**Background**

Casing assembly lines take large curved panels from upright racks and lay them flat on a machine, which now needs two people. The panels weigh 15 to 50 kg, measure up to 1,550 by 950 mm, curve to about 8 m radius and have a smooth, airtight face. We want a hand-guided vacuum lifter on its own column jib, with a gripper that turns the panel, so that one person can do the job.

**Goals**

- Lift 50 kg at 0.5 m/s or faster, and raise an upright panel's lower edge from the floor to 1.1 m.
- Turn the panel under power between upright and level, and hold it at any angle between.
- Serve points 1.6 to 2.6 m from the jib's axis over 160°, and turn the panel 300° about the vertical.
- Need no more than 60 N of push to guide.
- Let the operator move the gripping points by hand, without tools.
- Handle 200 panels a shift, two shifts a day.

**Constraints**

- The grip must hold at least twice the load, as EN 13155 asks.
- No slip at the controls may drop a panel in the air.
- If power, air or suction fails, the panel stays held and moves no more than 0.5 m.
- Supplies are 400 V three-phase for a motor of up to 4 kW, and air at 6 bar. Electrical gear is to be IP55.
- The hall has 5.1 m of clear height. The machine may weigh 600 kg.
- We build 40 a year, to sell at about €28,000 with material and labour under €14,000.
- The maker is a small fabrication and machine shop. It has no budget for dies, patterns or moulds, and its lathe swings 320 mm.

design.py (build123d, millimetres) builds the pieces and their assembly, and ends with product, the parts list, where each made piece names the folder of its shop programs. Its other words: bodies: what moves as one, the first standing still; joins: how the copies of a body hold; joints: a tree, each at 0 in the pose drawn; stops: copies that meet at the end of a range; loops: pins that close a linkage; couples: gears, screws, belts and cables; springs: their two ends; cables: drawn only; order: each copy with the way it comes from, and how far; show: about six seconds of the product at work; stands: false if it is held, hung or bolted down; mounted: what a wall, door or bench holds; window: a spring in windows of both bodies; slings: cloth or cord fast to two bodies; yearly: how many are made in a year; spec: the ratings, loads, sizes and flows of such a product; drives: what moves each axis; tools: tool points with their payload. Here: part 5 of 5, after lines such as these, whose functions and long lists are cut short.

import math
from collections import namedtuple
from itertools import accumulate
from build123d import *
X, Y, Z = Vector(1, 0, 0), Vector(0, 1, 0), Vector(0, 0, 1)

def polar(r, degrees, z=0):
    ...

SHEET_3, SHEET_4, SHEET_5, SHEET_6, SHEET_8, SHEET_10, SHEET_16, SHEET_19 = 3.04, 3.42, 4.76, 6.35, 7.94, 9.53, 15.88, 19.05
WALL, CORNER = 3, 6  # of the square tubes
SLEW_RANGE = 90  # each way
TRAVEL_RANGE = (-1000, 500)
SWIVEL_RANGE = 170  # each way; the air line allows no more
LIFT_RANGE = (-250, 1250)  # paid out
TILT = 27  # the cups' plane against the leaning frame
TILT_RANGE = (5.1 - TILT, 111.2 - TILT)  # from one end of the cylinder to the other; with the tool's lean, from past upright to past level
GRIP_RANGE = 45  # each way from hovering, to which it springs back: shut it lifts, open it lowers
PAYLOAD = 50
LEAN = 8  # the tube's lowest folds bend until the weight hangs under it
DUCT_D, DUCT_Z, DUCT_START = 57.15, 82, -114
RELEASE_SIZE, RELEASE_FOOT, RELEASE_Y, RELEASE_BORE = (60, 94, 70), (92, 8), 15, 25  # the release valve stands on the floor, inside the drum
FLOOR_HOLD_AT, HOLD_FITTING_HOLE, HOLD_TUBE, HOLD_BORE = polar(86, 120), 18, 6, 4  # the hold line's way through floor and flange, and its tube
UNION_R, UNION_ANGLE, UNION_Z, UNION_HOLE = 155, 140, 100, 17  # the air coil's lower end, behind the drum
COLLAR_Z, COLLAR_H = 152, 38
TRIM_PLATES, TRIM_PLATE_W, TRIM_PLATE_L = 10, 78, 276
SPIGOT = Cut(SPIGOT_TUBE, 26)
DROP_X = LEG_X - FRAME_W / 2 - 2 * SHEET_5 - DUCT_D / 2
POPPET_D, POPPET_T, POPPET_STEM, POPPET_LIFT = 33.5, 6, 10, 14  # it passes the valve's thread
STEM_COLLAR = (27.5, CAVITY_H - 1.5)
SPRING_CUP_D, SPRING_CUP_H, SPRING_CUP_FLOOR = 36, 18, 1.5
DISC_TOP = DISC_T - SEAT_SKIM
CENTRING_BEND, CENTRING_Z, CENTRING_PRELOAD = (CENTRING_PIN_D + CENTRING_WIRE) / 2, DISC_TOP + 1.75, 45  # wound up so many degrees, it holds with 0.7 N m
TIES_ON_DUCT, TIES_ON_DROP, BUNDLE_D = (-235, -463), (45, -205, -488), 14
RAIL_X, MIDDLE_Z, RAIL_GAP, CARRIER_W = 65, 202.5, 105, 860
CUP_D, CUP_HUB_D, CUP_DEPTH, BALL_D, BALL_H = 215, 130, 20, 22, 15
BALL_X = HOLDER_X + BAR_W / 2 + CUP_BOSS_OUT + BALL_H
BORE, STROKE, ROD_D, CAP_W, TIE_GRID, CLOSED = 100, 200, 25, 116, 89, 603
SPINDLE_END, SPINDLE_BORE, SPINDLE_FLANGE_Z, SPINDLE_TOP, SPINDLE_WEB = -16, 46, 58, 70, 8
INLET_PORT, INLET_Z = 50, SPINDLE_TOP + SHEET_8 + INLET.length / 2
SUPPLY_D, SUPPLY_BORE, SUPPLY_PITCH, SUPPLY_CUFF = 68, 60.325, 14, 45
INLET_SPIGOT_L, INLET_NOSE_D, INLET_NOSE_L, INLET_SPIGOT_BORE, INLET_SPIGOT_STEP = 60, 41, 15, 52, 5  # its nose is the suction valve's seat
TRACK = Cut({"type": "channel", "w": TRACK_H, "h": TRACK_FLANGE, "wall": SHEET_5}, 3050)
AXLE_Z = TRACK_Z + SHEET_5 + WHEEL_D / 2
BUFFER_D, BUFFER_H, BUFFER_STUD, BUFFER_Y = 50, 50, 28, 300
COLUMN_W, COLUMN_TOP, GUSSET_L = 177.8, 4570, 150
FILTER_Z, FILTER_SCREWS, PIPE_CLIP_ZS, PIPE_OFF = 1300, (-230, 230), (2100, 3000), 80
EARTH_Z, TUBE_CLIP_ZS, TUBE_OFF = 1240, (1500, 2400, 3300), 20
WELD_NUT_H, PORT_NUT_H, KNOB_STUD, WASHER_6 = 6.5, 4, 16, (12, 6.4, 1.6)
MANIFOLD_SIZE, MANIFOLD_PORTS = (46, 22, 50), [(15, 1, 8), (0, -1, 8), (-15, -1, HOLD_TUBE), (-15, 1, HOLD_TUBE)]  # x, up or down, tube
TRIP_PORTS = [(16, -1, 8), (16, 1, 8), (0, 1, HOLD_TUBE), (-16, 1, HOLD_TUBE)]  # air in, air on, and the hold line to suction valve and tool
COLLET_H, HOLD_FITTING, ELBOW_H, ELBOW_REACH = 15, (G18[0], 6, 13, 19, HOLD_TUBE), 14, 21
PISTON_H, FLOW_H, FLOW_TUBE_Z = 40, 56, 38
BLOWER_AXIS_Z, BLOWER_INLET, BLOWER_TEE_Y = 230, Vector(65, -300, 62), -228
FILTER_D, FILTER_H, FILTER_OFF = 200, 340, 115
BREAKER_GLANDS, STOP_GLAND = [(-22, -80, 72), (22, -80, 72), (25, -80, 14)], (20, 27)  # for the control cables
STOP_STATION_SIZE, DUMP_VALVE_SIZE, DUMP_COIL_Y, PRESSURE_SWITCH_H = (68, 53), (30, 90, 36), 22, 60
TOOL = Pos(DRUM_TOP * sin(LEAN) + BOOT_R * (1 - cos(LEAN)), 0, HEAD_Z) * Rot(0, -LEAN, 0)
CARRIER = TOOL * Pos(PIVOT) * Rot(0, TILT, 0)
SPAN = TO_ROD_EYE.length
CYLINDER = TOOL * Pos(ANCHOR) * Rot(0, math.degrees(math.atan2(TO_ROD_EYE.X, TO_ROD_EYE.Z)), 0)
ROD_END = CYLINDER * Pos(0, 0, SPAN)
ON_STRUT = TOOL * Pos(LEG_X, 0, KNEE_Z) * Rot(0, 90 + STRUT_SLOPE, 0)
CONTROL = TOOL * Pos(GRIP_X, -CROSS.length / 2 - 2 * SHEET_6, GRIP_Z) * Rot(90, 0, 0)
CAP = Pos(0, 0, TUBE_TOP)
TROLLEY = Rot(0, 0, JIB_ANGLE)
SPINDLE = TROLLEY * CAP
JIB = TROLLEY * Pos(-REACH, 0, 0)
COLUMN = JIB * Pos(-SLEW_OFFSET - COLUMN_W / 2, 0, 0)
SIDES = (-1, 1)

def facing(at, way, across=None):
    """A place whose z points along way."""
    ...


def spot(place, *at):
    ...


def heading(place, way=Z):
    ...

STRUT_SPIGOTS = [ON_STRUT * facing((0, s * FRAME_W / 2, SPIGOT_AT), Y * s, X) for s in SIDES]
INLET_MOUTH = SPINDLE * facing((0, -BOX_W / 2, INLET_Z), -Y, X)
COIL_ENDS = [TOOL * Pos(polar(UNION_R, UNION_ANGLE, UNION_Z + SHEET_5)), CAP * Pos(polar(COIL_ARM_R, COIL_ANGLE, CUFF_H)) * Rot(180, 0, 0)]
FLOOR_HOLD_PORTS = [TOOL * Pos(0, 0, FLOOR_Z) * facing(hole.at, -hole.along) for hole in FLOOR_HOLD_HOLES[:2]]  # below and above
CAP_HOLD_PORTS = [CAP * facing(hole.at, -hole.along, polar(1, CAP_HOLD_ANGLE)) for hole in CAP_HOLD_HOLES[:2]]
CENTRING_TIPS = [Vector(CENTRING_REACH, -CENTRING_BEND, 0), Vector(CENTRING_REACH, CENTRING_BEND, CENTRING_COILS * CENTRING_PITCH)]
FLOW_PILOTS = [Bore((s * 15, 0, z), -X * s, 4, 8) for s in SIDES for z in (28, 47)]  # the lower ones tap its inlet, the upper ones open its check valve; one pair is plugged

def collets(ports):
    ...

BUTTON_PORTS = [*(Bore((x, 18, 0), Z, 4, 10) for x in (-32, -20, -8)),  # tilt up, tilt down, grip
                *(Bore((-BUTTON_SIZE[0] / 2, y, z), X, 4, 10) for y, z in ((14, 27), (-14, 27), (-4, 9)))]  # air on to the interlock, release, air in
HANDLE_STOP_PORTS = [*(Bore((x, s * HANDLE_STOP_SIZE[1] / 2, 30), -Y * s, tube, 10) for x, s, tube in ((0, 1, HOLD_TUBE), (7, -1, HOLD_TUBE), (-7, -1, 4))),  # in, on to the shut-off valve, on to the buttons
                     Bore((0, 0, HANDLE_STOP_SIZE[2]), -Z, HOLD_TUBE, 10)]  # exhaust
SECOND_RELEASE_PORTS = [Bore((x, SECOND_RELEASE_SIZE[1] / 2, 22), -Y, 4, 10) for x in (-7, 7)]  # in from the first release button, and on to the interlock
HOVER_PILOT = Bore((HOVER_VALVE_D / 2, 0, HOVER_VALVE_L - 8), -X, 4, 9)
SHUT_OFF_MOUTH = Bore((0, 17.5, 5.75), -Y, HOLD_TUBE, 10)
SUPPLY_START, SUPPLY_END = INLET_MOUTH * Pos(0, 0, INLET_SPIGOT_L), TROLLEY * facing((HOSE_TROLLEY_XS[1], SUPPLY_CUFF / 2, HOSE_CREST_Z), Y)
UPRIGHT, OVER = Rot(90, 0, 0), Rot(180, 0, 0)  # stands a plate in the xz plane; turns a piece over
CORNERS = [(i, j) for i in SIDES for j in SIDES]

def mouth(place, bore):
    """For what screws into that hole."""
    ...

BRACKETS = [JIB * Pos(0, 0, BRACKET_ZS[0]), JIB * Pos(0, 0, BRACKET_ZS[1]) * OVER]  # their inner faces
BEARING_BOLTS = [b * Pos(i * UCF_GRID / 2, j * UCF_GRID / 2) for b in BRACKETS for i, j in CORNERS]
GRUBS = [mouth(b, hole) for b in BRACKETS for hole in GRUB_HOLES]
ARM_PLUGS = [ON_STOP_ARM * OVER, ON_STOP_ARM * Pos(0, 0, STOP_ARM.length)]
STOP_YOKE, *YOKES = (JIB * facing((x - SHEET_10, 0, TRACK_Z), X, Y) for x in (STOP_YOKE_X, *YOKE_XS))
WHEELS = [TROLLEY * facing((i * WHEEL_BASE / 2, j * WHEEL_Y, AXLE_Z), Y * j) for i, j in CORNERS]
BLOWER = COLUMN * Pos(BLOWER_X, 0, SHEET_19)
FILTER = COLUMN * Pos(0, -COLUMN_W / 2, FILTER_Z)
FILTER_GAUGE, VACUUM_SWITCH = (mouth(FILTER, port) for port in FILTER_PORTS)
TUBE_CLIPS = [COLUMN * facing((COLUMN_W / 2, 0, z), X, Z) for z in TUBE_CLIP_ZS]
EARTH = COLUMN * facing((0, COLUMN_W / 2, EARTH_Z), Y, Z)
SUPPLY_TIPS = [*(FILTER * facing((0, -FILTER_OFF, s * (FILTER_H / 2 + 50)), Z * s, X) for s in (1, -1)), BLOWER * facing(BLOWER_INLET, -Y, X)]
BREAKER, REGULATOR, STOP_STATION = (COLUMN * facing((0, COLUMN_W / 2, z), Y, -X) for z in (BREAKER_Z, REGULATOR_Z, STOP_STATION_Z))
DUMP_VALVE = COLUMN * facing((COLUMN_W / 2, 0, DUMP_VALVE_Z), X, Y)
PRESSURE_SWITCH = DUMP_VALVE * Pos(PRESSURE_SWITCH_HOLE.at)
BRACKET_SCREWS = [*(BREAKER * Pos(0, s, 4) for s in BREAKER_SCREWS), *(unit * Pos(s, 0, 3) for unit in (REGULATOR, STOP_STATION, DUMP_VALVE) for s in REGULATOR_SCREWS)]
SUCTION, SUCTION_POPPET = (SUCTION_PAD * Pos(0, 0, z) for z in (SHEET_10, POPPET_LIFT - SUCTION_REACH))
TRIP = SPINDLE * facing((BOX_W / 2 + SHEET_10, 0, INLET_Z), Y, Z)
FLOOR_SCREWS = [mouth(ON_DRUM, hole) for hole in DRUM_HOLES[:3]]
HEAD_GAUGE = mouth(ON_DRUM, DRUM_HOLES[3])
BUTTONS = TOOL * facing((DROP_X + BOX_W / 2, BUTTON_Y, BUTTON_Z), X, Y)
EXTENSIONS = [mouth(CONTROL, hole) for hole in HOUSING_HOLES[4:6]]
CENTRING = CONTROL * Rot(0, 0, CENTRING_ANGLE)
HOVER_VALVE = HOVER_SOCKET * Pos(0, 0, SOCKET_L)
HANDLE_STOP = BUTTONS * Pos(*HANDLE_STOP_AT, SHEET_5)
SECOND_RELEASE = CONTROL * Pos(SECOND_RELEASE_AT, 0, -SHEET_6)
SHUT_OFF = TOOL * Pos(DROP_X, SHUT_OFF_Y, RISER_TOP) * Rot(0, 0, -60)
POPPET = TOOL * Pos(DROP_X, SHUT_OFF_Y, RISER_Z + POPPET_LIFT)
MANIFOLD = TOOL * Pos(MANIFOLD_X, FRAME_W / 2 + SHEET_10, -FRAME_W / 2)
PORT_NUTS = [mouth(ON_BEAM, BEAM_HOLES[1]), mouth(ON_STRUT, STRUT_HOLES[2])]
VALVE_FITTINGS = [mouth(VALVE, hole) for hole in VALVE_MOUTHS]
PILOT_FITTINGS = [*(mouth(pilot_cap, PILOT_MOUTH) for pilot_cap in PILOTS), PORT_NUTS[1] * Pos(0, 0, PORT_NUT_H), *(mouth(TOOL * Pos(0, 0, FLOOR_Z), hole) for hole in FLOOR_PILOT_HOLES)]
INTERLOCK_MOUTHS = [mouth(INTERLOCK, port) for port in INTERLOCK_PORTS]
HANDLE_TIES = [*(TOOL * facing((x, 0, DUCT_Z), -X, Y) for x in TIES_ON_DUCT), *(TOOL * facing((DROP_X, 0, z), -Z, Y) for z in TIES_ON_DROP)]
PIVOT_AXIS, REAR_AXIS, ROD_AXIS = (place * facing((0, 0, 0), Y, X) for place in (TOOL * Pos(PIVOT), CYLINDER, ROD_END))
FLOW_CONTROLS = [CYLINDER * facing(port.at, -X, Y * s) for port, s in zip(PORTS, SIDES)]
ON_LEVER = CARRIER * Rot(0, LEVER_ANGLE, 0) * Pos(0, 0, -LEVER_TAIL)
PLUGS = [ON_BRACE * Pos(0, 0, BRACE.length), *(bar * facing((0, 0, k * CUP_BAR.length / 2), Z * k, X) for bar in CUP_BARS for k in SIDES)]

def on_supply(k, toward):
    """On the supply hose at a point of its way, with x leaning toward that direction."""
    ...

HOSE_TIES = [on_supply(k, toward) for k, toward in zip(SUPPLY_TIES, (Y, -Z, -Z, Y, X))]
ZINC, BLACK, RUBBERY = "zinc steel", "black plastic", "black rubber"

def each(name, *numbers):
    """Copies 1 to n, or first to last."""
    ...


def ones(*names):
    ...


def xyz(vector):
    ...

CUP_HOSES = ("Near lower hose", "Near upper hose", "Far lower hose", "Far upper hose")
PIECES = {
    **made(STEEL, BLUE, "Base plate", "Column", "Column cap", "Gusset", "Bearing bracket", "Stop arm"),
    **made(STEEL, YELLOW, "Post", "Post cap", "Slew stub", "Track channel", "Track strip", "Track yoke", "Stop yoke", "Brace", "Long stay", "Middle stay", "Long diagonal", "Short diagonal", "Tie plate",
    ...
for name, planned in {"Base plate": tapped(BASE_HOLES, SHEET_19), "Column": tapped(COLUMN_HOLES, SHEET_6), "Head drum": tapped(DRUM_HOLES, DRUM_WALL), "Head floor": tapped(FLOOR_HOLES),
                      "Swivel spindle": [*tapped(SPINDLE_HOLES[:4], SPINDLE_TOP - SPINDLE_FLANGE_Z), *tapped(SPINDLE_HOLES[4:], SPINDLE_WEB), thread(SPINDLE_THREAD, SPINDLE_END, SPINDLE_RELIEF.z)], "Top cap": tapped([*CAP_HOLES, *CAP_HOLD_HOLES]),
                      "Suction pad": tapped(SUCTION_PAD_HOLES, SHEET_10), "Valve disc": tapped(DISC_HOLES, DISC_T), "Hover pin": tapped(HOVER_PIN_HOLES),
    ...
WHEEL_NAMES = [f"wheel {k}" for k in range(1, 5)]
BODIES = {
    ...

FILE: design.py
    "head": [*ones(*CUP_HOSES, "Lift tube", "Tube boot", "Air coil", "Air union", "Air union nut", "Head drum", "Head floor", "Head O-ring", "Head gauge", "Head gauge dial", "Union tab", "Collar", "Collar bolt",
                   "Collar nut", "Trim arm", "Trim tray", "Trim lid", "Trim screw", "Trim jam nut", "Frame flange", "Beam", "Leg", "Strut", "Foot", "Rear boss", "Tie bolt", "Tie nut", "Drain screw", "Pivot pin", "Pivot circlip",
                   "Duct", "Drop", "Cross tube", "Cross cap", "Grip bar", "Riser", "Riser lid", "Shut-off valve", "Shut-off valve barrel", "Valve flange", "Valve seat", "Disc stop", "Valve housing", "Stem bush",
                   "Button tab", "Button valve", "Release valve", "Tilt valve", "Valve breather", "Interlock valve", "Interlock screw", "Manifold", "Manifold pad", "Trim arm cap", "Trim stop", "Trim stop bolt",
                   "Duct stub", "Hold coil", "Hover socket", "Hover valve", "Hover pin", "Hover washer", "Hover screw", "Handle stop valve", "Handle stop button", "Second release button"), *each("Hold fitting", 2, 3),
             *(copy for name in ("Trim end", "Trim rod", "Trim dome nut", "Frame cap", "Cheek", "Cylinder ear", "Valve tab", "Tie lug", "Hose branch", "Hose spigot", "Extension", "Silencer",
                                 "Tilt valve pilot", "Manifold screw", "Pin bush", "Port nut", "Interlock fitting") for copy in each(name, 2)),
             *each("Floor washer", 3), *each("Floor bolt", 3), *each("Flange washer", 6), *each("Flange bolt", 6), *each("Trim plate", TRIM_PLATES), *each("Trim nut", 6), *each("Housing screw", 4), *each("Handle tie", 5),
             *each("Valve screw", 8), *each("Air fitting", 3), *each("Pilot fitting", 5), *each("Release valve screw", 4), *each("Hose clip", 4), "Tube clamp-2", "Sleeve-9", "Weld nut-9", "Grip-2", "Gasket-2"],
    "grip": ones("Grip", "Valve stem", "Valve disc", "Valve spring", "Spring cup", "Drive pin", "Centring spring"),
    "poppet": ["Shut-off poppet-1"],
    "barrel": [*ones("Cylinder clevis", "Cylinder rear cap", "Cylinder barrel", "Cylinder front cap", "Rear pin"), *each("Cylinder tie rod", 4), *each("Cylinder nut", 12),
               *each("Flow control", 2), *each("Flow control screw", 2), *each("Pin washer", 2), *each("Pin circlip", 2)],
    "rod": [*ones("Piston rod", "Gaiter", "Gaiter ring", "Rod lock nut", "Rod fork", "Rod pin"), "Pin circlip-3"],
    "carrier": [*ones("Middle bar", "Lever", "Lever cap", "Lever pad", "Lever boss", "Rod lug", "Rod boss"), *each("Rail", 2), *each("End bar", 2), *each("Pivot bush", 2), *each("Cup bar", 2),
                *(copy for name in ("Sleeve", "Weld nut", "Wing screw", "Holder cap") for copy in each(name, 8)),
                *(copy for name in ("Cup holder", "Cup boss", "Cup stud", "Cup plate", "Cup lip", "Flow valve", "Holder stop") for copy in each(name, 4)), *each("Hose spigot", 3, 6), *each("Tube plug", 2, 5),
                *each("Hose clip", 5, 8), "Pin bush-3", "Panel-1"],
}


def joined(how, copy, *others):
    return [[copy, other, how] for other in others]


def chain(how, *copies):
    return [[a, b, how] for a, b in zip(copies, copies[1:])]


def paired(how, these, those):
    return [[a, b, how] for a, b in zip(these, those)]


FRAME_SPIGOTS = ["Hose branch-1", "Hose spigot-1", "Hose spigot-2", "Hose branch-2"]
# The welds are MAG seams; those of inlet, frame, head, handle and holders run all round, airtight.
# Screws and nuts that have no locking of their own get thread-locking compound, but for the wing screws, the hover screw and the earth bolt; port threads, the floor bolts, the rod end's nuts and the drain screw get sealant.
# The carrier's frame is welded shut round its two sliders; it is painted in two passes, with the sliders moved along between them.
JOINS = [
    *joined("weld", "Column-1", *ones("Base plate", "Column cap", "Stop arm"), *each("Gusset", 6), *each("Bearing bracket", 2)), *joined("weld", "Base plate-1", *each("Gusset", 4)),
    *paired("weld", each("Bearing bracket", 2), each("Gusset", 5, 6)),
    *joined("weld", "Post-1", *ones("Track strip", "Brace", "Long diagonal"), *each("Post cap", 2), *each("Track channel", 2)), *paired("weld", each("Post cap", 2), each("Slew stub", 2)),
    *joined("weld", "Track strip-1", *each("Track channel", 2), *ones("Long stay", "Middle stay"), *each("Tie plate", 2)), *joined("weld", "Brace-1", *ones("Long stay", "Middle stay"), *each("Tie plate", 2)),
    *chain("weld", *ones("Long diagonal", "Long stay", "Short diagonal", "Middle stay")),
    *(join for channel in each("Track channel", 2) for join in joined("weld", channel, "Stop yoke-1", *each("Track yoke", len(YOKES)))),
    *chain("weld", *ones("Inlet flange", "Inlet box", "Inlet lid")), *joined("weld", "Inlet box-1", "Inlet spigot-1", "Suction pad-1", "Manifold pad-2"),
    *chain("weld", *ones("Union tab", "Head drum", "Duct stub", "Duct", "Drop", "Riser lid", "Riser", "Cross tube", "Cross cap", "Grip bar")), *joined("weld", "Cross tube-1", *ones("Valve flange", "Button tab", "Hover socket")),
    *paired("weld", ones("Leg", "Drop"), each("Tie lug", 2)), *chain("weld", *ones("Collar", "Trim arm", "Trim arm cap")), *joined("weld", "Trim tray-1", "Sleeve-9", *each("Trim end", 2)),
    *chain("weld", *ones("Frame flange", "Beam", "Leg", "Strut", "Foot")), *paired("weld", ones("Beam", "Foot"), each("Frame cap", 2)), *paired("weld", ones("Beam", "Strut"), each("Valve tab", 2)),
    *paired("weld", ones("Beam", "Strut"), each("Port nut", 2)), *joined("weld", "Beam-1", "Manifold pad-1"),
    *joined("weld", "Foot-1", *each("Cheek", 2)), *joined("weld", "Leg-1", *each("Cylinder ear", 2)), *joined("weld", "Rear boss-1", *each("Cylinder ear", 2)), *joined("weld", "Strut-1", *FRAME_SPIGOTS),
    *(join for rail in each("Rail", 2) for join in joined("weld", rail, "Middle bar-1", *each("End bar", 2))),
    *chain("weld", "Rail-2", *ones("Lever pad", "Lever", "Rod lug", "Rod boss")), *joined("weld", "Lever-1", *ones("Lever cap", "Lever boss")), *joined("weld", "Rod lug-1", "Rail-2"),
    *paired("weld", each("Sleeve", 9), each("Weld nut", 9)), *joined("weld", "Cup bar-1", *each("Sleeve", 2)), *joined("weld", "Cup bar-2", *each("Sleeve", 3, 4)),
    *(join for k in range(1, 5) for join in joined("weld", f"Cup holder-{k}", f"Sleeve-{k + 4}", f"Cup boss-{k}", f"Hose spigot-{k + 2}", *each("Holder cap", 2 * k - 1, 2 * k))),
    *paired("snap", [*ones("Bearing circlip", "Pivot circlip"), *each("Pin circlip", 3)], ones("Top cap", "Pivot pin", "Rear pin", "Rear pin", "Rod pin")),
    *paired("press", ones("Filter gauge", "Head gauge", "Head floor"), ones("Filter gauge dial", "Head gauge dial", "Head O-ring")), *paired("press", each("Cup plate", 4), each("Cup lip", 4)),
    *joined("press", "Top cap-1", *ones("Swivel seal", "Swivel stop", "Swivel bearing outer ring", "Tube cuff")), *joined("press", "Head drum-1", "Tube boot-1"),
    *paired("clamp", each("Tube clamp", 2), ones("Tube cuff", "Tube boot")), *joined("clamp", "Collar-1", "Head drum-1"),
    *joined("press", "Air coil-1", *each("Air union", 2)), *joined("press", "Hold coil-1", "Hold fitting-1", "Hold fitting-3"),
    *joined("press", "Supply hose-1", "Inlet spigot-1"), *joined("clamp", "Supply hose-1", *each("Supply hose clip", 2)),
    *paired("press", each("Supply cuff", 3), ones("Filter", "Filter", "Blower")), *paired("clamp", each("Supply hose clip", 3, 5), each("Supply cuff", 3)), *joined("press", "Stop arm-1", *each("Arm plug", 2)),
    # a hose trolley holds the hose in a buckled strap
    *joined("tie", "Supply hose-1", *each("Hose tie", 5), *each("Hose trolley", 2)), *joined("tie", "Duct-1", *each("Handle tie", 2)), *joined("tie", "Drop-1", *each("Handle tie", 3, 5)),
    *paired("press", ones(*CUP_HOSES) * 2, [*FRAME_SPIGOTS, *each("Hose spigot", 3, 6)]), *paired("clamp", each("Hose clip", 8), ones(*CUP_HOSES) * 2),
    *paired("press", each("Tube plug", 5), ["Brace-1", "Cup bar-1", "Cup bar-1", "Cup bar-2", "Cup bar-2"]),
    *paired("press", each("Pin bush", 3), ones("Rear boss", "Rear boss", "Rod boss")), *joined("press", "Lever boss-1", *each("Pivot bush", 2)),
    *paired("press", ones("Valve housing", "Valve stem", "Grip bar"), ["Stem bush-1", "Grip-1", "Grip-2"]),
]


def joint(name, kind, on, moves, place, span=None, **words):
    return {"name": name, "type": kind, "on": on, "moves": moves, "at": xyz(spot(place)), "axis": xyz(heading(place)), **({"range": list(span)} if span else {}), **words}


def put(copies, way, travel=60):
    return {"put": [copies] if isinstance(copies, str) else copies, "from": xyz(way), "travel": travel}


def put_each(copies, places, travel=60):
    """Each comes in along its own z."""
    return [put(copy, heading(place), travel) for copy, place in zip(copies, places)]


def laid(how, *copies):
    return [{"put": [copy], "in_place": how} for copy in copies]


def group(name, first, *steps):
    return {"group": name, "steps": [{"put": [first] if isinstance(first, str) else first}, *steps]}


OUT, ASIDE = heading(JIB, X), heading(JIB, Y)  # along the jib and across it
UP, AHEAD, CUPWARD, BARWARD, RODWARD = heading(TOOL), heading(TOOL, X), heading(CARRIER, X), heading(CARRIER), heading(CYLINDER)
CYLINDER_PARTS = [*ones("Cylinder clevis", "Cylinder rear cap", "Cylinder barrel", "Cylinder front cap", "Piston rod", "Gaiter", "Gaiter ring", "Rod lock nut", "Rod fork"), *each("Cylinder tie rod", 4), *each("Cylinder nut", 12)]
ORDER = [
    {"put": ["Base plate-1"]}, put("Column-1", Z), put(each("Gusset", 4), Z), put("Column cap-1", Z), put(each("Bearing bracket", 2), OUT), put(each("Gusset", 5, 6), OUT, 250), put("Stop arm-1", OUT),
    put(each("Anchor", 4), Z), put(each("Anchor washer", 4), Z), put(each("Anchor nut", 4), Z), put(each("Slew buffer", 2), OUT),
    *({"put": [f"Buffer nut-{k}"], "path": [xyz(OUT * (WALL - BUFFER_STUD - 1)), xyz(ASIDE * 80 * s)]} for k, s in zip((1, 2), SIDES)), *put_each(each("Arm plug", 2), ARM_PLUGS),
    group("jib", "Post-1", put("Post cap-1", -Z), put("Post cap-2", Z), put("Slew stub-1", -Z), put("Slew stub-2", Z), put(each("Track channel", 2), OUT), put("Track strip-1", Z),
          put("Track yoke-1", Z, 120), put("Stop yoke-1", OUT, 2000), put(each("Track yoke", 2, len(YOKES)), Z, 120),
          put(ones("Long stay", "Middle stay"), Z), put(ones("Long diagonal", "Short diagonal"), ASIDE), put("Brace-1", OUT), put("Tie plate-1", -ASIDE), put("Tie plate-2", ASIDE),
          put("Tube plug-1", heading(PLUGS[0]), 20), put(each("Travel buffer", 2), OUT), put(each("Travel buffer nut", 2), -OUT),
          put(ones("Slew bearing housing", "Slew bearing insert"), -Z), put(["Slew bearing housing-2", "Slew bearing insert-2"], Z), *put_each(each("Grub screw", 4), GRUBS)),
    put("@jib", OUT, 300), *({"put": [f"Bearing {part}-{k}"], "path": [xyz(heading(place) * rise), xyz(ASIDE * 150 * math.copysign(1, (spot(place) - spot(JIB)).dot(ASIDE)))]}
                             for part, rise in (("bolt", -60), ("nut", 28)) for k, place in enumerate(BEARING_BOLTS, 1)),
    put("End stop-1", OUT, TRACK.length), put("End stop bolt-1", -ASIDE, 120), put("End stop nut-1", ASIDE), put(each("Hose trolley", 2), OUT, TRACK.length),
    put(["Load trolley-1", *each("Trolley wheel", 4), *each("Guide roller", 2)], OUT, 900), put("End stop-2", OUT, 150), put("End stop bolt-2", -ASIDE, 120), put("End stop nut-2", ASIDE),
    group("swivel", "Inlet box-1", put("Inlet flange-1", -Z), put("Inlet lid-1", Z), put("Inlet spigot-1", -ASIDE), put("Suction pad-1", ASIDE), put("Manifold pad-2", OUT),
          group("rod end", ones("Hanger eye", "Hanger ball"), put("Eye jam nut-1", -Z)), put("@rod end", Z), put("Eye nut-1", -Z, 120),
          group("spindle", "Swivel spindle-1", *(put(copy, Z) for copy in ones("Gasket", "Flap", "Flap spacer", "Flap washer", "Flap screw"))), put("@spindle", -Z), put(each("Spindle screw", 4), Z, 110),
          put(ones("Suction valve", "Suction valve barrel", "Suction poppet"), ASIDE, 80), put("Trip valve-1", OUT), put(each("Manifold screw", 3, 4), OUT),
          group("cap", "Top cap-1", put("Swivel seal-1", Z), put(ones("Swivel bearing outer ring", "Swivel bearing inner ring"), -Z), put("Bearing circlip-1", -Z), put("Swivel stop-1", Z),
                put("Coil arm-1", Z), put(each("Coil arm bolt", 2), Z), put("Air union-2", -Z), put("Air union nut-2", Z), put("Hold elbow-1", Z), put("Hold fitting-1", -Z)),
          put("@cap", -Z, 100), *(put(copy, -Z) for copy in ones("Bearing spacer", "Tab washer", "Spindle nut"))),
    put("@swivel", -Z, 100), put("Hanger bolt-1", -ASIDE, 70), put("Hanger washer-1", ASIDE), put("Hanger nut-1", ASIDE),
    *laid("threaded", "Hold coil-1"), put(ones("Tube cuff", "Lift tube", "Tube boot"), -Z), *laid("opened", "Tube clamp-1"),
    group("tool", "Beam-1", put("Frame flange-1", UP), put("Frame cap-1", AHEAD), put("Leg-1", -UP), put("Strut-1", -UP), put("Foot-1", AHEAD), put("Frame cap-2", AHEAD),
          put(ones("Cheek", "Cylinder ear"), -Y), put(["Cheek-2", "Cylinder ear-2"], Y), put("Rear boss-1", Y, 80), put("Valve tab-1", -UP), put("Valve tab-2", heading(ON_STRUT, X)), put("Tie lug-1", -AHEAD),
          *put_each(each("Port nut", 2), PORT_NUTS), put("Manifold pad-1", Y),
          put(ones("Hose branch", "Hose spigot"), -Y), put(["Hose branch-2", "Hose spigot-2"], Y), put("Pin bush-1", -Y), put("Pin bush-2", Y), put("Drain screw-1", -UP),
          put(CYLINDER_PARTS, RODWARD), put("Rear pin-1", Y, 140), put("Pin washer-1", -Y), put("Pin washer-2", Y), put("Pin circlip-1", -Y), put("Pin circlip-2", Y),
          *(put([f"Flow control-{k}", f"Flow control screw-{k}"], heading(FLOW_CONTROLS[0]), 30) for k in (1, 2)),
          group("carrier", "Rail-2", put("Middle bar-1", BARWARD), put("Rail-1", BARWARD), put("Lever pad-1", -BARWARD),
                group("lever", "Lever-1", put("Lever cap-1", -heading(ON_LEVER)), put("Lever boss-1", Y)), put("@lever", -BARWARD),
                group("rod lug", "Rod lug-1", put("Rod boss-1", Y)), put("@rod lug", -CUPWARD),
                *(step for k, s in zip((1, 2), SIDES) for step in (
                    group(f"slider {k}", f"Cup bar-{k}", put(each("Sleeve", 2 * k - 1, 2 * k), -CUPWARD), put(each("Weld nut", 2 * k - 1, 2 * k), -CUPWARD)), put(f"@slider {k}", Y * s, CARRIER_W / 2))),
                put("End bar-1", Y), put("End bar-2", -Y),
                *(step for k, (s, end) in enumerate(CORNERS, 1) for step in (
                    group(f"holder {k}", f"Cup holder-{k}", put(f"Holder cap-{2 * k - 1}", -Y * s), put(f"Holder cap-{2 * k}", Y * s), put(f"Cup boss-{k}", CUPWARD),
                          put([f"Hose spigot-{k + 2}", f"Sleeve-{k + 4}"], -CUPWARD), put(f"Weld nut-{k + 4}", -CUPWARD)), put(f"@holder {k}", BARWARD * end, 200))),
                put("Pivot bush-1", -Y), put("Pivot bush-2", Y), put("Pin bush-3", Y), put(each("Wing screw", 8), -CUPWARD, 20), put(each("Holder stop", 4), CUPWARD, 20), *put_each(each("Tube plug", 2, 5), PLUGS[1:]),
                *(step for k in range(1, 5) for step in (group(f"cup {k}", [f"Cup stud-{k}", f"Cup plate-{k}", f"Cup lip-{k}"], put(f"Flow valve-{k}", -CUPWARD)), put(f"@cup {k}", CUPWARD)))),
          put("@carrier", RODWARD, 120), put("Pivot pin-1", -Y, 80), put("Pivot circlip-1", Y), put("Rod pin-1", -Y, 50), put("Pin circlip-3", Y, 20),
          put("Gasket-2", UP),
          group("drum", "Head drum-1", put("Duct stub-1", -AHEAD)),  # goes to the lathe like this
          group("head", "@drum", put("Union tab-1", heading(TOOL, polar(1, UNION_ANGLE))), put("Duct-1", -AHEAD), put("Drop-1", -UP),
                group("handle", "Cross tube-1", put("Riser-1", UP), put("Riser lid-1", UP), put("Valve flange-1", -Y), put("Cross cap-1", Y), put("Grip bar-1", Y), put("Hover socket-1", AHEAD)), put("@handle", -UP),
                put(["Button tab-1", "Tie lug-2"], AHEAD),
                group("floor", "Head floor-1", *laid("opened", "Head O-ring-1"), put("Hold fitting-3", UP), put("Release valve-1", UP), put(each("Release valve screw", 4), UP, 90)), put("@floor", -UP, 100),
                *put_each(each("Floor washer", 3), FLOOR_SCREWS), *put_each(each("Floor bolt", 3), FLOOR_SCREWS),
                put(ones("Head gauge", "Head gauge dial"), heading(HEAD_GAUGE)), put("Air union-1", UP), put("Air union nut-1", -UP, 30)),
          {"put": ["@head"], "path": [xyz(UP * 3), xyz(-AHEAD * 300)]}, put(each("Flange washer", 6), -UP), put(each("Flange bolt", 6), -UP), put("Tie bolt-1", -AHEAD), put("Tie nut-1", AHEAD),
          put(ones("Shut-off valve", "Shut-off valve barrel", "Shut-off poppet"), UP),
          put("Valve seat-1", -Y), put("Disc stop-1", -Y), put("Hover pin-1", -Y), put("Hover washer-1", Y, 30), put("Hover screw-1", Y, 30),
          *(put(copy, -Y) for copy in ones("Valve disc", "Spring cup", "Valve spring", "Centring spring", "Drive pin", "Valve stem")), group("housing", "Valve housing-1", put("Stem bush-1", Y)), put("@housing", -Y, 180),
          put(each("Housing screw", 4), Y, 30), put("Grip-1", -Y, 130), put("Grip-2", Y, 130), *put_each(each("Extension", 2), EXTENSIONS), *put_each(each("Silencer", 2), EXTENSIONS),
          put("Button valve-1", Y, 120), put(each("Valve screw", 5, 6), -AHEAD, 20), put("Handle stop valve-1", AHEAD), put("Handle stop button-1", -AHEAD),
          put("Second release button-1", -Y), put(each("Valve screw", 7, 8), Y, 20), put("Hover valve-1", AHEAD, 30),
          put(["Tilt valve-1", *each("Tilt valve pilot", 2)], Y), put(each("Valve screw", 2), -Y), put(ones("Interlock valve", "Interlock screw"), -Y), put(each("Valve screw", 3, 4), Y),
          put("Valve breather-1", -UP, 20), *put_each(each("Interlock fitting", 2), INTERLOCK_MOUTHS[3:], 20),
          put("Manifold-1", Y), put(each("Manifold screw", 2), Y), *put_each(each("Air fitting", 3), VALVE_FITTINGS, 20), *put_each(each("Pilot fitting", 5), PILOT_FITTINGS, 20), put("Hold fitting-2", -UP, 20),
          group("collar", "Collar-1", put("Trim arm-1", AHEAD), put("Trim arm cap-1", AHEAD)), put("@collar", UP, 120), put("Collar bolt-1", -Y), put("Collar nut-1", Y),
          group("trim box", "Trim tray-1", put("Trim end-1", -Y), put("Trim end-2", Y), put("Sleeve-9", -UP), put("Weld nut-9", -UP), *(put(copy, UP, 200) for copy in each("Trim plate", TRIM_PLATES)),
                put(each("Trim rod", 2), UP, 230), put(each("Trim nut", 2), -UP), put(each("Trim nut", 3, 4), UP, 100), put(each("Trim nut", 5, 6), UP), put("Trim lid-1", UP, 130), put(each("Trim dome nut", 2), UP)),
          put("@trim box", AHEAD, 120), put("Trim jam nut-1", -UP), put("Trim screw-1", -UP), put("Trim stop-1", AHEAD), put("Trim stop bolt-1", AHEAD),
          *laid("threaded", *ones(*CUP_HOSES)), *laid("opened", *each("Hose clip", 8)), *laid("tied", *each("Handle tie", 5))),
    put("@tool", -UP), *laid("opened", "Tube clamp-2"), *laid("threaded", *ones("Air coil", "Supply hose")), *laid("opened", *each("Supply hose clip", 2)), *laid("tied", *each("Hose tie", 5)),
    put("Blower-1", Z), put(each("Blower bolt", 4), Z, 30), put(ones("Relief valve", "Relief valve barrel"), Z), put("Filter-1", -ASIDE), put(each("Filter bolt", 2), -ASIDE, 20),
    put(ones("Filter gauge", "Filter gauge dial"), -ASIDE), put("Vacuum switch-1", -OUT), put(each("Pipe clip", 2), -ASIDE), put(ones("Breaker", "Breaker handle"), ASIDE), put("Air regulator-1", ASIDE),
    put(ones("Stop station", "Stop button"), ASIDE), put("Dump valve-1", OUT), put("Pressure switch-1", OUT), *put_each(each("Bracket screw", len(BRACKET_SCREWS)), BRACKET_SCREWS),
    *(put(copy, ASIDE) for copy in ones("Earth washer", "Earth terminal", "Earth bolt")), put(each("Tube clip", 3), OUT),
    *put_each(each("Supply cuff", 3), SUPPLY_TIPS), *laid("opened", *each("Supply hose clip", 3, 5)),
    put("Panel-1", CUPWARD),
]


def by(body, place, *points):
    return [[body, xyz(spot(place, point))] for point in points]


def into(body, place, depth, out):
    """A tube's end in a fitting, and its straight way out."""
    return by(body, place, (0, 0, depth), (0, 0, out))


def air(d, *runs):
    return {"d": d, "finish": "#e4e4dc plastic", "through": [point for run in runs for point in run]}


def control_cable(*runs):
    return {"d": 7, "finish": RUBBERY, "through": [point for run in runs for point in run]}


def down_the_handle(k):
    """Tube k of five, through the ties behind the duct and the drop."""
    lie = Vector((DUCT_D + BUNDLE_D) / 2, 0, 0) + polar((BUNDLE_D - HOLD_TUBE) / 2, 72 * k)
    corner = (DROP_X + 12 + lie.Y, lie.X, DUCT_Z - 10 - lie.Y)
    return [*by("head", HANDLE_TIES[0], *(lie + Z * s for s in range(0, 460, 57))), *by("head", TOOL, corner), *by("head", HANDLE_TIES[2], *(lie + Z * s for s in range(0, 540, 41)))]


def beside_supply(*points):
    return [by("trolley", on_supply(k, Y), (SUPPLY_D / 2 + 14, 0, 0))[0] for k in points]


def through_tie(k):
    return by("trolley", HOSE_TIES[k], (SUPPLY_D / 2 + 5, 0, 0))


MANIFOLD_MOUTHS, TRIP_MOUTHS = ([block * collet for collet in collets(ports)] for block, ports in ((MANIFOLD, MANIFOLD_PORTS), (TRIP, TRIP_PORTS)))
HANDLE_STOP_MOUTHS = [mouth(HANDLE_STOP, port) for port in HANDLE_STOP_PORTS]
SECOND_RELEASE_MOUTHS = [mouth(SECOND_RELEASE, port) for port in SECOND_RELEASE_PORTS]
SWIVEL_LOOP = [(150, 190, 3595), (320, 170, 3540), (410, 260, 3450), (330, 390, 3450), (170, 370, 3550)]  # about the trolley; slack for the swivel's whole turn
BUTTON_MOUTHS = [mouth(BUTTONS * Pos(0, 0, SHEET_5), port) for port in BUTTON_PORTS]
FLOW_MOUTHS = [place * facing((0, 30, FLOW_TUBE_Z), Y) for place in FLOW_CONTROLS]
PILOT_TAPS = [[mouth(place, port) for port in ports] for place, ports in zip(FLOW_CONTROLS, (FLOW_PILOTS[:2], FLOW_PILOTS[2:]))]  # on the far side
CONTROL_GLANDS = [BREAKER * facing(at, -Y) for at in BREAKER_GLANDS]
HOSE_DOWN = COLUMN * Pos(0, -COLUMN_W / 2 - PIPE_OFF, 0)

# Supplies. Mains 400 V, three phases, 8.5 A, in five cores to the breaker and switch on the column, and in four to the blower; the column has an earth wire of its own.
# Control, 230 V from phase and neutral behind a 2 A fuse in the breaker's box: the stop button, the pressure switch and the vacuum switch lie in series with the breaker's undervoltage release;
# a timer bridges the vacuum switch for 3 s at the start. The breaker's auxiliary contact feeds the dump valve through the vacuum switch's second contact.
# A stop at the column, or a loss of mains, air or suction, so cuts the blower and the air, and nothing starts until the breaker is switched on by hand.
# Vacuum to -0.4 bar: cups, flow valves, hoses, frame, release valve, head, lift tube, flap, suction valve, supply hose, filter, relief valve, blower; at work the filter stays beyond -0.25 bar.
# The tool weighs 107 kg and hovers at -0.21 bar, with 50 kg at -0.31 bar. Cups that are off the work pass 3 mm2 effective in all, which sinks it by 12 mm/s.
# Outside air comes in by the silencers and the twist grip's port, without a load also by the hover valve, and all of it through the shut-off valve and the handle.
# Let go, the grip springs to the hover pin, which is set for the panel (15 to 50 kg: 168 to 126 mm2 effective); the hover valve makes that up to the 191 mm2 at which the empty tool hovers.
# Set for 25 kg, the grip lifts it at 0.76 m/s and lowers it at 0.39 m/s, the empty tool at 0.62 and 0.3 m/s; 50 kg go at 0.69 and 0.6 m/s. No turn of it lets go.
# The two release buttons lie in series, one by each grip. The interlock passes their air only after a second near the empty tool's -0.21 bar: the panel is then set down, and the tube, not the cups, carries the tool.
# Air at 6 bar: regulator, dump valve, tube, trip valve, coil, manifold, then the tilt valve and both cylinder ports.
# The hold line runs from the trip valve's nozzle to the suction valve, and by hold coil, manifold and handle stop to the shut-off valve and the four buttons. It alone holds both valves open.
# The trip valve, the stop on the handle or a tube that comes off empties all of it: both valves shut within 0.15 s (0.3 s from the column), and seal the lift tube above and below.
# The load then hangs on the cups, whatever the blower and the grip do; slackening the drain screw lets it down. The nozzle takes 2 s to fill the line again, with the grip at neutral.
CABLES = [  # the first two are the supply hose beyond its loops, cemented into its cuffs
    {"d": SUPPLY_D, "finish": "#6f8fbf plastic", "through": [*into("trolley", SUPPLY_END, -SUPPLY_CUFF, -SUPPLY_CUFF - 60), *by("trolley", TROLLEY, (-1130, -330, 3330)), *by("jib", JIB, (700, -400, 2900), (200, -260, 3420)),
                                                             *by("column", HOSE_DOWN, (90, -10, 3480), (0, 0, 3200), *((0, 0, z) for z in PIPE_CLIP_ZS[::-1])),
                                                             *by("column", FILTER, (0, -FILTER_OFF, FILTER_H / 2 + 200), (0, -FILTER_OFF, FILTER_H / 2 + 50))]},
    {"d": SUPPLY_D, "finish": "#6f8fbf plastic", "through": [*by("column", FILTER, (0, -FILTER_OFF, -FILTER_H / 2 - 50), (0, -FILTER_OFF, -FILTER_H / 2 - 250)),
                                                             *by("column", BLOWER, (400, -480, 420), (200, -680, 130), BLOWER_INLET - Y * 180, BLOWER_INLET)]},
    {"d": 11, "finish": RUBBERY, "through": [*by("column", BREAKER, (-25, -90, 40), (-25, -180, 40), (-75, -300, 20)), *by("column", COLUMN, (75, 110, 400), (75, 200, 90), (75, 380, 10), (75, 600, 6))]},  # mains
    {"d": 11, "finish": RUBBERY, "through": [*by("column", BREAKER, (25, -90, 40), (25, -180, 40), (80, -280, 20)), *by("column", BLOWER, (380, 100, 700), (220, -20, 360), (120, -20, 350), (55, -20, 350))]},

    {"d": 4.2, "finish": "#9acd32 plastic", "through": [*by("column", BREAKER, (-25, -85, 14), (-25, -120, 14)), *by("column", EARTH, (45, 0, WASHER_6[2] + 2.8), (14, 0, WASHER_6[2] + 2.8))]},  # earth
    control_cable(by("column", BREAKER, (STOP_GLAND[0], 85, STOP_GLAND[1])), by("column", STOP_STATION, (STOP_GLAND[0], -STOP_STATION_SIZE[0] / 2 - 5, STOP_GLAND[1]))),
    control_cable(into("column", CONTROL_GLANDS[0], 5, 50), by("column", COLUMN, (70, 165, 1275), (135, 135, 1275)), by("column", DUMP_VALVE, *((x, DUMP_COIL_Y, DUMP_VALVE_SIZE[2] + 20) for x in (70, 20)))),
    control_cable(into("column", CONTROL_GLANDS[1], 5, 60), by("column", COLUMN, (40, 180, 1235), (190, 140, 1225), (245, 45, 1235)), into("column", PRESSURE_SWITCH, PRESSURE_SWITCH_H + 30, PRESSURE_SWITCH_H - 10)),
    control_cable(into("column", CONTROL_GLANDS[2], 5, 45), by("column", COLUMN, (-70, 104, 1290), (-115, 60, 1295), (-140, -60, 1325), (-215, -160, 1385)), into("column", VACUUM_SWITCH, PRESSURE_SWITCH_H + 30, PRESSURE_SWITCH_H - 10)),
    air(8, by("column", REGULATOR, (25, 0, 35), (70, 0, 35)), by("column", COLUMN, (-110, 124, 1030), (-100, 120, 400), (-80, 200, 90), (-60, 380, 10), (-60, 600, 4))),  # the shop's air
    air(8, by("column", REGULATOR, (-25, 0, 35), (-70, 0, 35)), by("column", COLUMN, (110, 105, 1105), (112, 45, 1125)), by("column", DUMP_VALVE, (0, -85, TUBE_OFF), (0, -35, TUBE_OFF))),
    air(8, by("column", DUMP_VALVE, (0, 35, TUBE_OFF)), *(by("column", place, (-30, 0, TUBE_OFF), (30, 0, TUBE_OFF)) for place in TUBE_CLIPS),
        by("column", COLUMN, (125, -60, 3430)), by("jib", JIB, (200, -190, 3420), (700, -330, 2900)),
        by("trolley", TROLLEY, (-1190, -300, 3330), (-1150, 0, 3590)), beside_supply(32, 31, 30, 29, 28, 27), through_tie(3),
        by("trolley", TROLLEY, (-700, 20, 2250), (-635, -60, 2285), (-595, -100, 2325)), through_tie(2), beside_supply(20, 19, 18), by("trolley", TROLLEY, (-490, 0, 3590)), beside_supply(16, 15, 14, 13),
        by("trolley", TROLLEY, (-422, 285, 2370)), through_tie(1), by("trolley", TROLLEY, (-355, 70, 2160), (-305, -30, 2125), (-245, -115, 2135), (-160, -165, 2190)), through_tie(0), beside_supply(4, 3, 2),
        by("trolley", TROLLEY, (68, -380, 3330)), through_tie(4), by("trolley", TROLLEY, (62, -170, 3582)), into("trolley", TRIP_MOUTHS[0], 40, -8)),
    air(8, into("trolley", TRIP_MOUTHS[1], -8, 60), by("trolley", TROLLEY, *SWIVEL_LOOP, (60, 280, 3625)), into("swivel", COIL_ENDS[1] * OVER, 70, 15)),
    air(HOLD_TUBE, into("trolley", TRIP_MOUTHS[2], -8, 25), by("trolley", SPINDLE, (48, 100, INLET_Z + 30), (22, 88, INLET_Z + 68)), into("trolley", mouth(SUCTION, SHUT_OFF_MOUTH), 32, -5)),
    air(HOLD_TUBE, into("trolley", TRIP_MOUTHS[3], -8, 60), by("trolley", TROLLEY * Pos(0, 0, -25), *SWIVEL_LOOP), into("swivel", CAP_HOLD_PORTS[1] * facing((ELBOW_REACH, 0, ELBOW_H), X), 90, -10)),
    air(HOLD_TUBE, into("head", FLOOR_HOLD_PORTS[0], 8, 34), by("head", TOOL, (-70, 88, -48), (-108, 96, -18), (-135, 94, 45), (-158, 70, 72)), into("head", MANIFOLD_MOUTHS[3], 26, -8)),
    air(8, into("head", COIL_ENDS[0], -15, -45), into("head", MANIFOLD_MOUTHS[0], 22, -8)),
    air(8, into("head", MANIFOLD_MOUTHS[1], -8, 15), by("head", TOOL, (-130, 50, -122), (-98, 60, -96), (-107, 76, -45), (-170, 82, 5), (-280, 82, -15), (-349, 88, -65)), into("head", VALVE_FITTINGS[2], 50, 8)),
    air(8, into("head", VALVE_FITTINGS[0], 8, 35), by("head", TOOL, (-378, 10, -190), (-391, 12, -235), (-388, 8, -292)), into("barrel", FLOW_MOUTHS[1], 25, -8)),
    air(8, into("head", VALVE_FITTINGS[1], 8, 35), by("head", TOOL, (-362, -14, -187), (-405, -12, -203)), into("barrel", FLOW_MOUTHS[0], 35, -8)),
    *(air(4, into("barrel", PILOT_TAPS[k][0], -5, 20), by("barrel", CYLINDER, *[(x - 45, 66, 105), (x, 72, 170), (x, 72, 270), (x - 45, 66, 335)][::way]), into("barrel", PILOT_TAPS[1 - k][1], 20, -5))
      for k, x, way in ((0, -10, 1), (1, -20, -1))),  # each port's air opens the other's check valve
    air(4, into("head", PILOT_FITTINGS[0], 8, 30), by("head", TOOL, (-205, 5, -92), (-159, 12, -90), (-122, 34, -62), (-112, 56, -20), (-150, 66, 50), (-190, 42, 80)), down_the_handle(0),
        by("head", TOOL, (-748, 42, -570)), into("head", BUTTON_MOUTHS[0], 18, -5)),
    air(4, into("head", PILOT_FITTINGS[1], 8, 28), by("head", TOOL, (-478, 25, -72), (-470, 36, -35), (-385, 36, 5), (-300, 46, 22), (-200, 56, 35), (-185, 48, 70)), down_the_handle(1),
        by("head", TOOL, (-752, 52, -570)), into("head", BUTTON_MOUTHS[1], 20, -5)),
    air(4, into("head", PILOT_FITTINGS[3], 8, 32), by("head", TOOL, (-50, 58, -42), (-105, 68, -14), (-145, 74, 45), (-185, 52, 86)), down_the_handle(2),
        by("head", TOOL, (-757, 60, -570)), into("head", BUTTON_MOUTHS[2], 22, -5)),
    air(4, into("head", PILOT_FITTINGS[4], 8, 34), by("head", TOOL, (-10, 62, -50), (-60, 68, -44), (-102, 76, -14), (-142, 82, 45), (-185, 58, 92)), down_the_handle(3),
        by("head", TOOL, (-738, 36, -503), (-685, 16, -533)), into("head", INTERLOCK_MOUTHS[0], 25, -5)),
    air(HOLD_TUBE, into("head", MANIFOLD_MOUTHS[2], -8, 15), by("head", TOOL, (-187, 46, -114), (-200, 46, -70), (-198, 42, 0), (-190, 38, 60)), down_the_handle(4),
        by("head", TOOL, (-742, 58, -522), (-705, 115, -535)), into("head", HANDLE_STOP_MOUTHS[0], 28, -5)),
    air(HOLD_TUBE, into("head", HANDLE_STOP_MOUTHS[1], -5, 18), by("head", TOOL, (-672, 125, -682), (-674, 20, -682), (-690, -18, -662)), into("head", mouth(SHUT_OFF, SHUT_OFF_MOUTH), 24, -5)),
    air(4, into("head", HANDLE_STOP_MOUTHS[2], -5, 16), by("head", TOOL, (-682, 120, -676), (-686, 30, -677), (-696, 5, -665)), into("head", BUTTON_MOUTHS[5], 15, -5)),
    air(4, into("head", INTERLOCK_MOUTHS[1], -5, 25), by("head", TOOL, (-683, 4, -538), (-708, 8, -538), (-717, 10, -570), (-706, -8, -615), (-672, -22, -650)), into("head", mouth(HOVER_VALVE, HOVER_PILOT), 20, -5)),
    air(4, into("head", INTERLOCK_MOUTHS[3], 8, 26), into("head", BUTTON_MOUTHS[3], 12, -5)),
    air(4, into("head", BUTTON_MOUTHS[4], -5, 12), by("head", TOOL, (-668, 8, -660), (-650, -20, -666), (-650, -70, -654), (-647, -100, -644)), into("head", SECOND_RELEASE_MOUTHS[0], 28, -5)),
    air(4, into("head", INTERLOCK_MOUTHS[4], 8, 26), by("head", TOOL, (-654, -16, -650), (-645, -55, -642), (-635, -98, -632)), into("head", SECOND_RELEASE_MOUTHS[1], 38, -5)),
    air(4, into("head", PILOT_FITTINGS[2], 8, 32), by("head", ON_STRUT, (24, 72, 122)), into("head", INTERLOCK_MOUTHS[2], 25, -5)),
]

product = {
    "name": "Vacuum tube lifter with tilting four-cup gripper",
    "yearly": 40,
    "pieces": PIECES,
    "bodies": BODIES,
    "joins": JOINS,
    "joints": [
        joint("slew", "hinge", "column", "jib", BRACKETS[0], (-SLEW_RANGE, SLEW_RANGE)),
        joint("travel", "slide", "jib", "trolley", TROLLEY * facing((0, 0, AXLE_Z), X), TRAVEL_RANGE),
        *(joint(name, "hinge", "trolley", name, facing(spot(place), ASIDE)) for name, place in zip(WHEEL_NAMES, WHEELS)),
        # higher up, the tool brushes the hose loops aside as it turns
        joint("swivel", "hinge", "trolley", "swivel", CAP, (-SWIVEL_RANGE, SWIVEL_RANGE), after={"lift": 600}),
        # the bellows has no guide: the tool hangs plumb, can sway, and stops at the bellows' closed and open lengths or on the floor
        joint("lift", "slide", "swivel", "head", CAP * OVER, LIFT_RANGE),
        joint("grip", "hinge", "head", "grip", CONTROL, (-GRIP_RANGE, GRIP_RANGE)),
        joint("shut-off", "slide", "head", "poppet", POPPET * OVER, (0, POPPET_LIFT), holds_by="load"),
        joint("suction", "slide", "trolley", "suction poppet", SUCTION_POPPET * OVER, (0, POPPET_LIFT), holds_by="load"),
        joint("tilt", "hinge", "head", "carrier", PIVOT_AXIS, TILT_RANGE),
        joint("cylinder", "hinge", "head", "barrel", REAR_AXIS),
        joint("rod", "slide", "barrel", "rod", ROD_END, (CLOSED - SPAN, CLOSED + STROKE - SPAN)),
    ],
    "loops": [{"between": ["rod", "carrier"], "at": xyz(spot(ROD_AXIS)), "axis": [0, 1, 0]}],
    "couples": [{"follows": name, "drive": "travel", "between": [f"Trolley wheel-{k}", f"Track channel-{2 - k % 2}"], "friction": True} for k, name in enumerate(WHEEL_NAMES, 1)],
    "stops": [{"joint": "slew", "at": SLEW_RANGE, "between": ["Track channel-2", "Slew buffer-2"]}, {"joint": "slew", "at": -SLEW_RANGE, "between": ["Track channel-1", "Slew buffer-1"]},
              {"joint": "travel", "at": TRAVEL_RANGE[0], "between": ["Load trolley-1", "Travel buffer-1"]}, {"joint": "travel", "at": TRAVEL_RANGE[1], "between": ["Load trolley-1", "End stop-2"]},
              *({"joint": "swivel", "at": s * SWIVEL_RANGE, "between": ones("Swivel stop", "Inlet flange")} for s in SIDES),
              *({"joint": "grip", "at": s * GRIP_RANGE, "between": ones("Valve disc", "Disc stop")} for s in SIDES),
              {"joint": "shut-off", "at": POPPET_LIFT, "between": ones("Shut-off poppet", "Cross tube")}, {"joint": "suction", "at": POPPET_LIFT, "between": ones("Suction poppet", "Inlet spigot")}],
    # bellows, coil and hoses, which stretch and bend between their two ends
    "slings": [["Lift tube-1", "swivel", "head"], ["Air coil-1", "swivel", "head"], ["Hold coil-1", "swivel", "head"], ["Gaiter-1", "barrel", "rod"], *([hose, "head", "carrier"] for hose in ones(*CUP_HOSES))],
    "springs": [{"copy": "Valve spring-1", "from": ["grip", xyz(spot(CONTROL, 0, 0, DISC_TOP + SPRING_CUP_FLOOR))], "to": ["grip", xyz(spot(CONTROL, 0, 0, STEM_COLLAR[0]))]},
                {"copy": "Centring spring-1", "window": True, **{end: [body, xyz(spot(CENTRING, tip + Z * CENTRING_Z))] for end, body, tip in zip(("from", "to"), ("head", "grip"), CENTRING_TIPS)}}],
    "drives": [{"joint": "lift", "by": ones("Tube cuff", "Tube boot"), "rated": 1960, "peak": 1960, "speed": 780},
               {"joint": "tilt", "by": ones("Cylinder barrel", "Piston rod"), "rated": 260, "peak": 560, "speed": 20}],  # the check valves on the ports hold the tilt, also if the air fails or a tube comes off
    "tools": [{"on": "Cup plate-1", "at": xyz(spot(CARRIER, BALL_X + CUP_DEPTH, 0, MIDDLE_Z)), "payload_kg": PAYLOAD}],
    "cables": CABLES,
    "order": ORDER,
    "show": [{"move": {"grip": 30}, "seconds": 0.3}, {"move": {"lift": 760, "tilt": 90 + LEAN - TILT}, "seconds": 3.6}, {"move": {"grip": 0}, "seconds": 0.2},
             {"move": {"swivel": 90, "travel": -400, "slew": 25, "tilt": 44}, "seconds": 1.4}, {"move": {"swivel": 0, "travel": 0, "slew": 0, "tilt": 18}, "seconds": 1.4},
             {"move": {"grip": -GRIP_RANGE}, "seconds": 0.3}, {"move": {"lift": 0, "tilt": 0}, "seconds": 1.1}, {"move": {"grip": 0}, "seconds": 0.2}],
    "stands": False,
    "mounted": ["Base plate-1", *each("Anchor", 4)],
    "spec": {"grams": 500000,
             "volts": 400, "watts": 4000, "ip": 55,
             "loads": [*({"on": cup, "newtons": round(9.81 * PAYLOAD / 4), "way": [0, 0, -1]} for cup in each("Cup plate", 4)), {"in": "Cylinder barrel-1", "bar": 6}],
             "flows": [{"of": "air", "bar": -0.4, "in": xyz(spot(STRUT_SPIGOTS[0], 0, 0, SPIGOT.length / 2)), "out": xyz(spot(TOOL, 0, 0, COLLAR_Z)), "bore": RELEASE_BORE},
                       {"of": "air", "bar": -0.4, "in": xyz(spot(EXTENSIONS[0])), "out": xyz(spot(TOOL, DROP_X, 0, TIES_ON_DROP[-1])),
                        "open": {"grip": GRIP_RANGE}, "shut": {"grip": GRIP_RANGE, "shut-off": POPPET_LIFT}, "bore": 12},
                       {"of": "air", "bar": -0.4, "in": xyz(spot(SPINDLE, 0, 0, SPINDLE_TOP + 24)), "out": xyz(spot(INLET_MOUTH, 0, 0, INLET_SPIGOT_L / 2)),
                        "open": {"suction": 0}, "shut": {"suction": POPPET_LIFT}, "bore": 12}]},
}
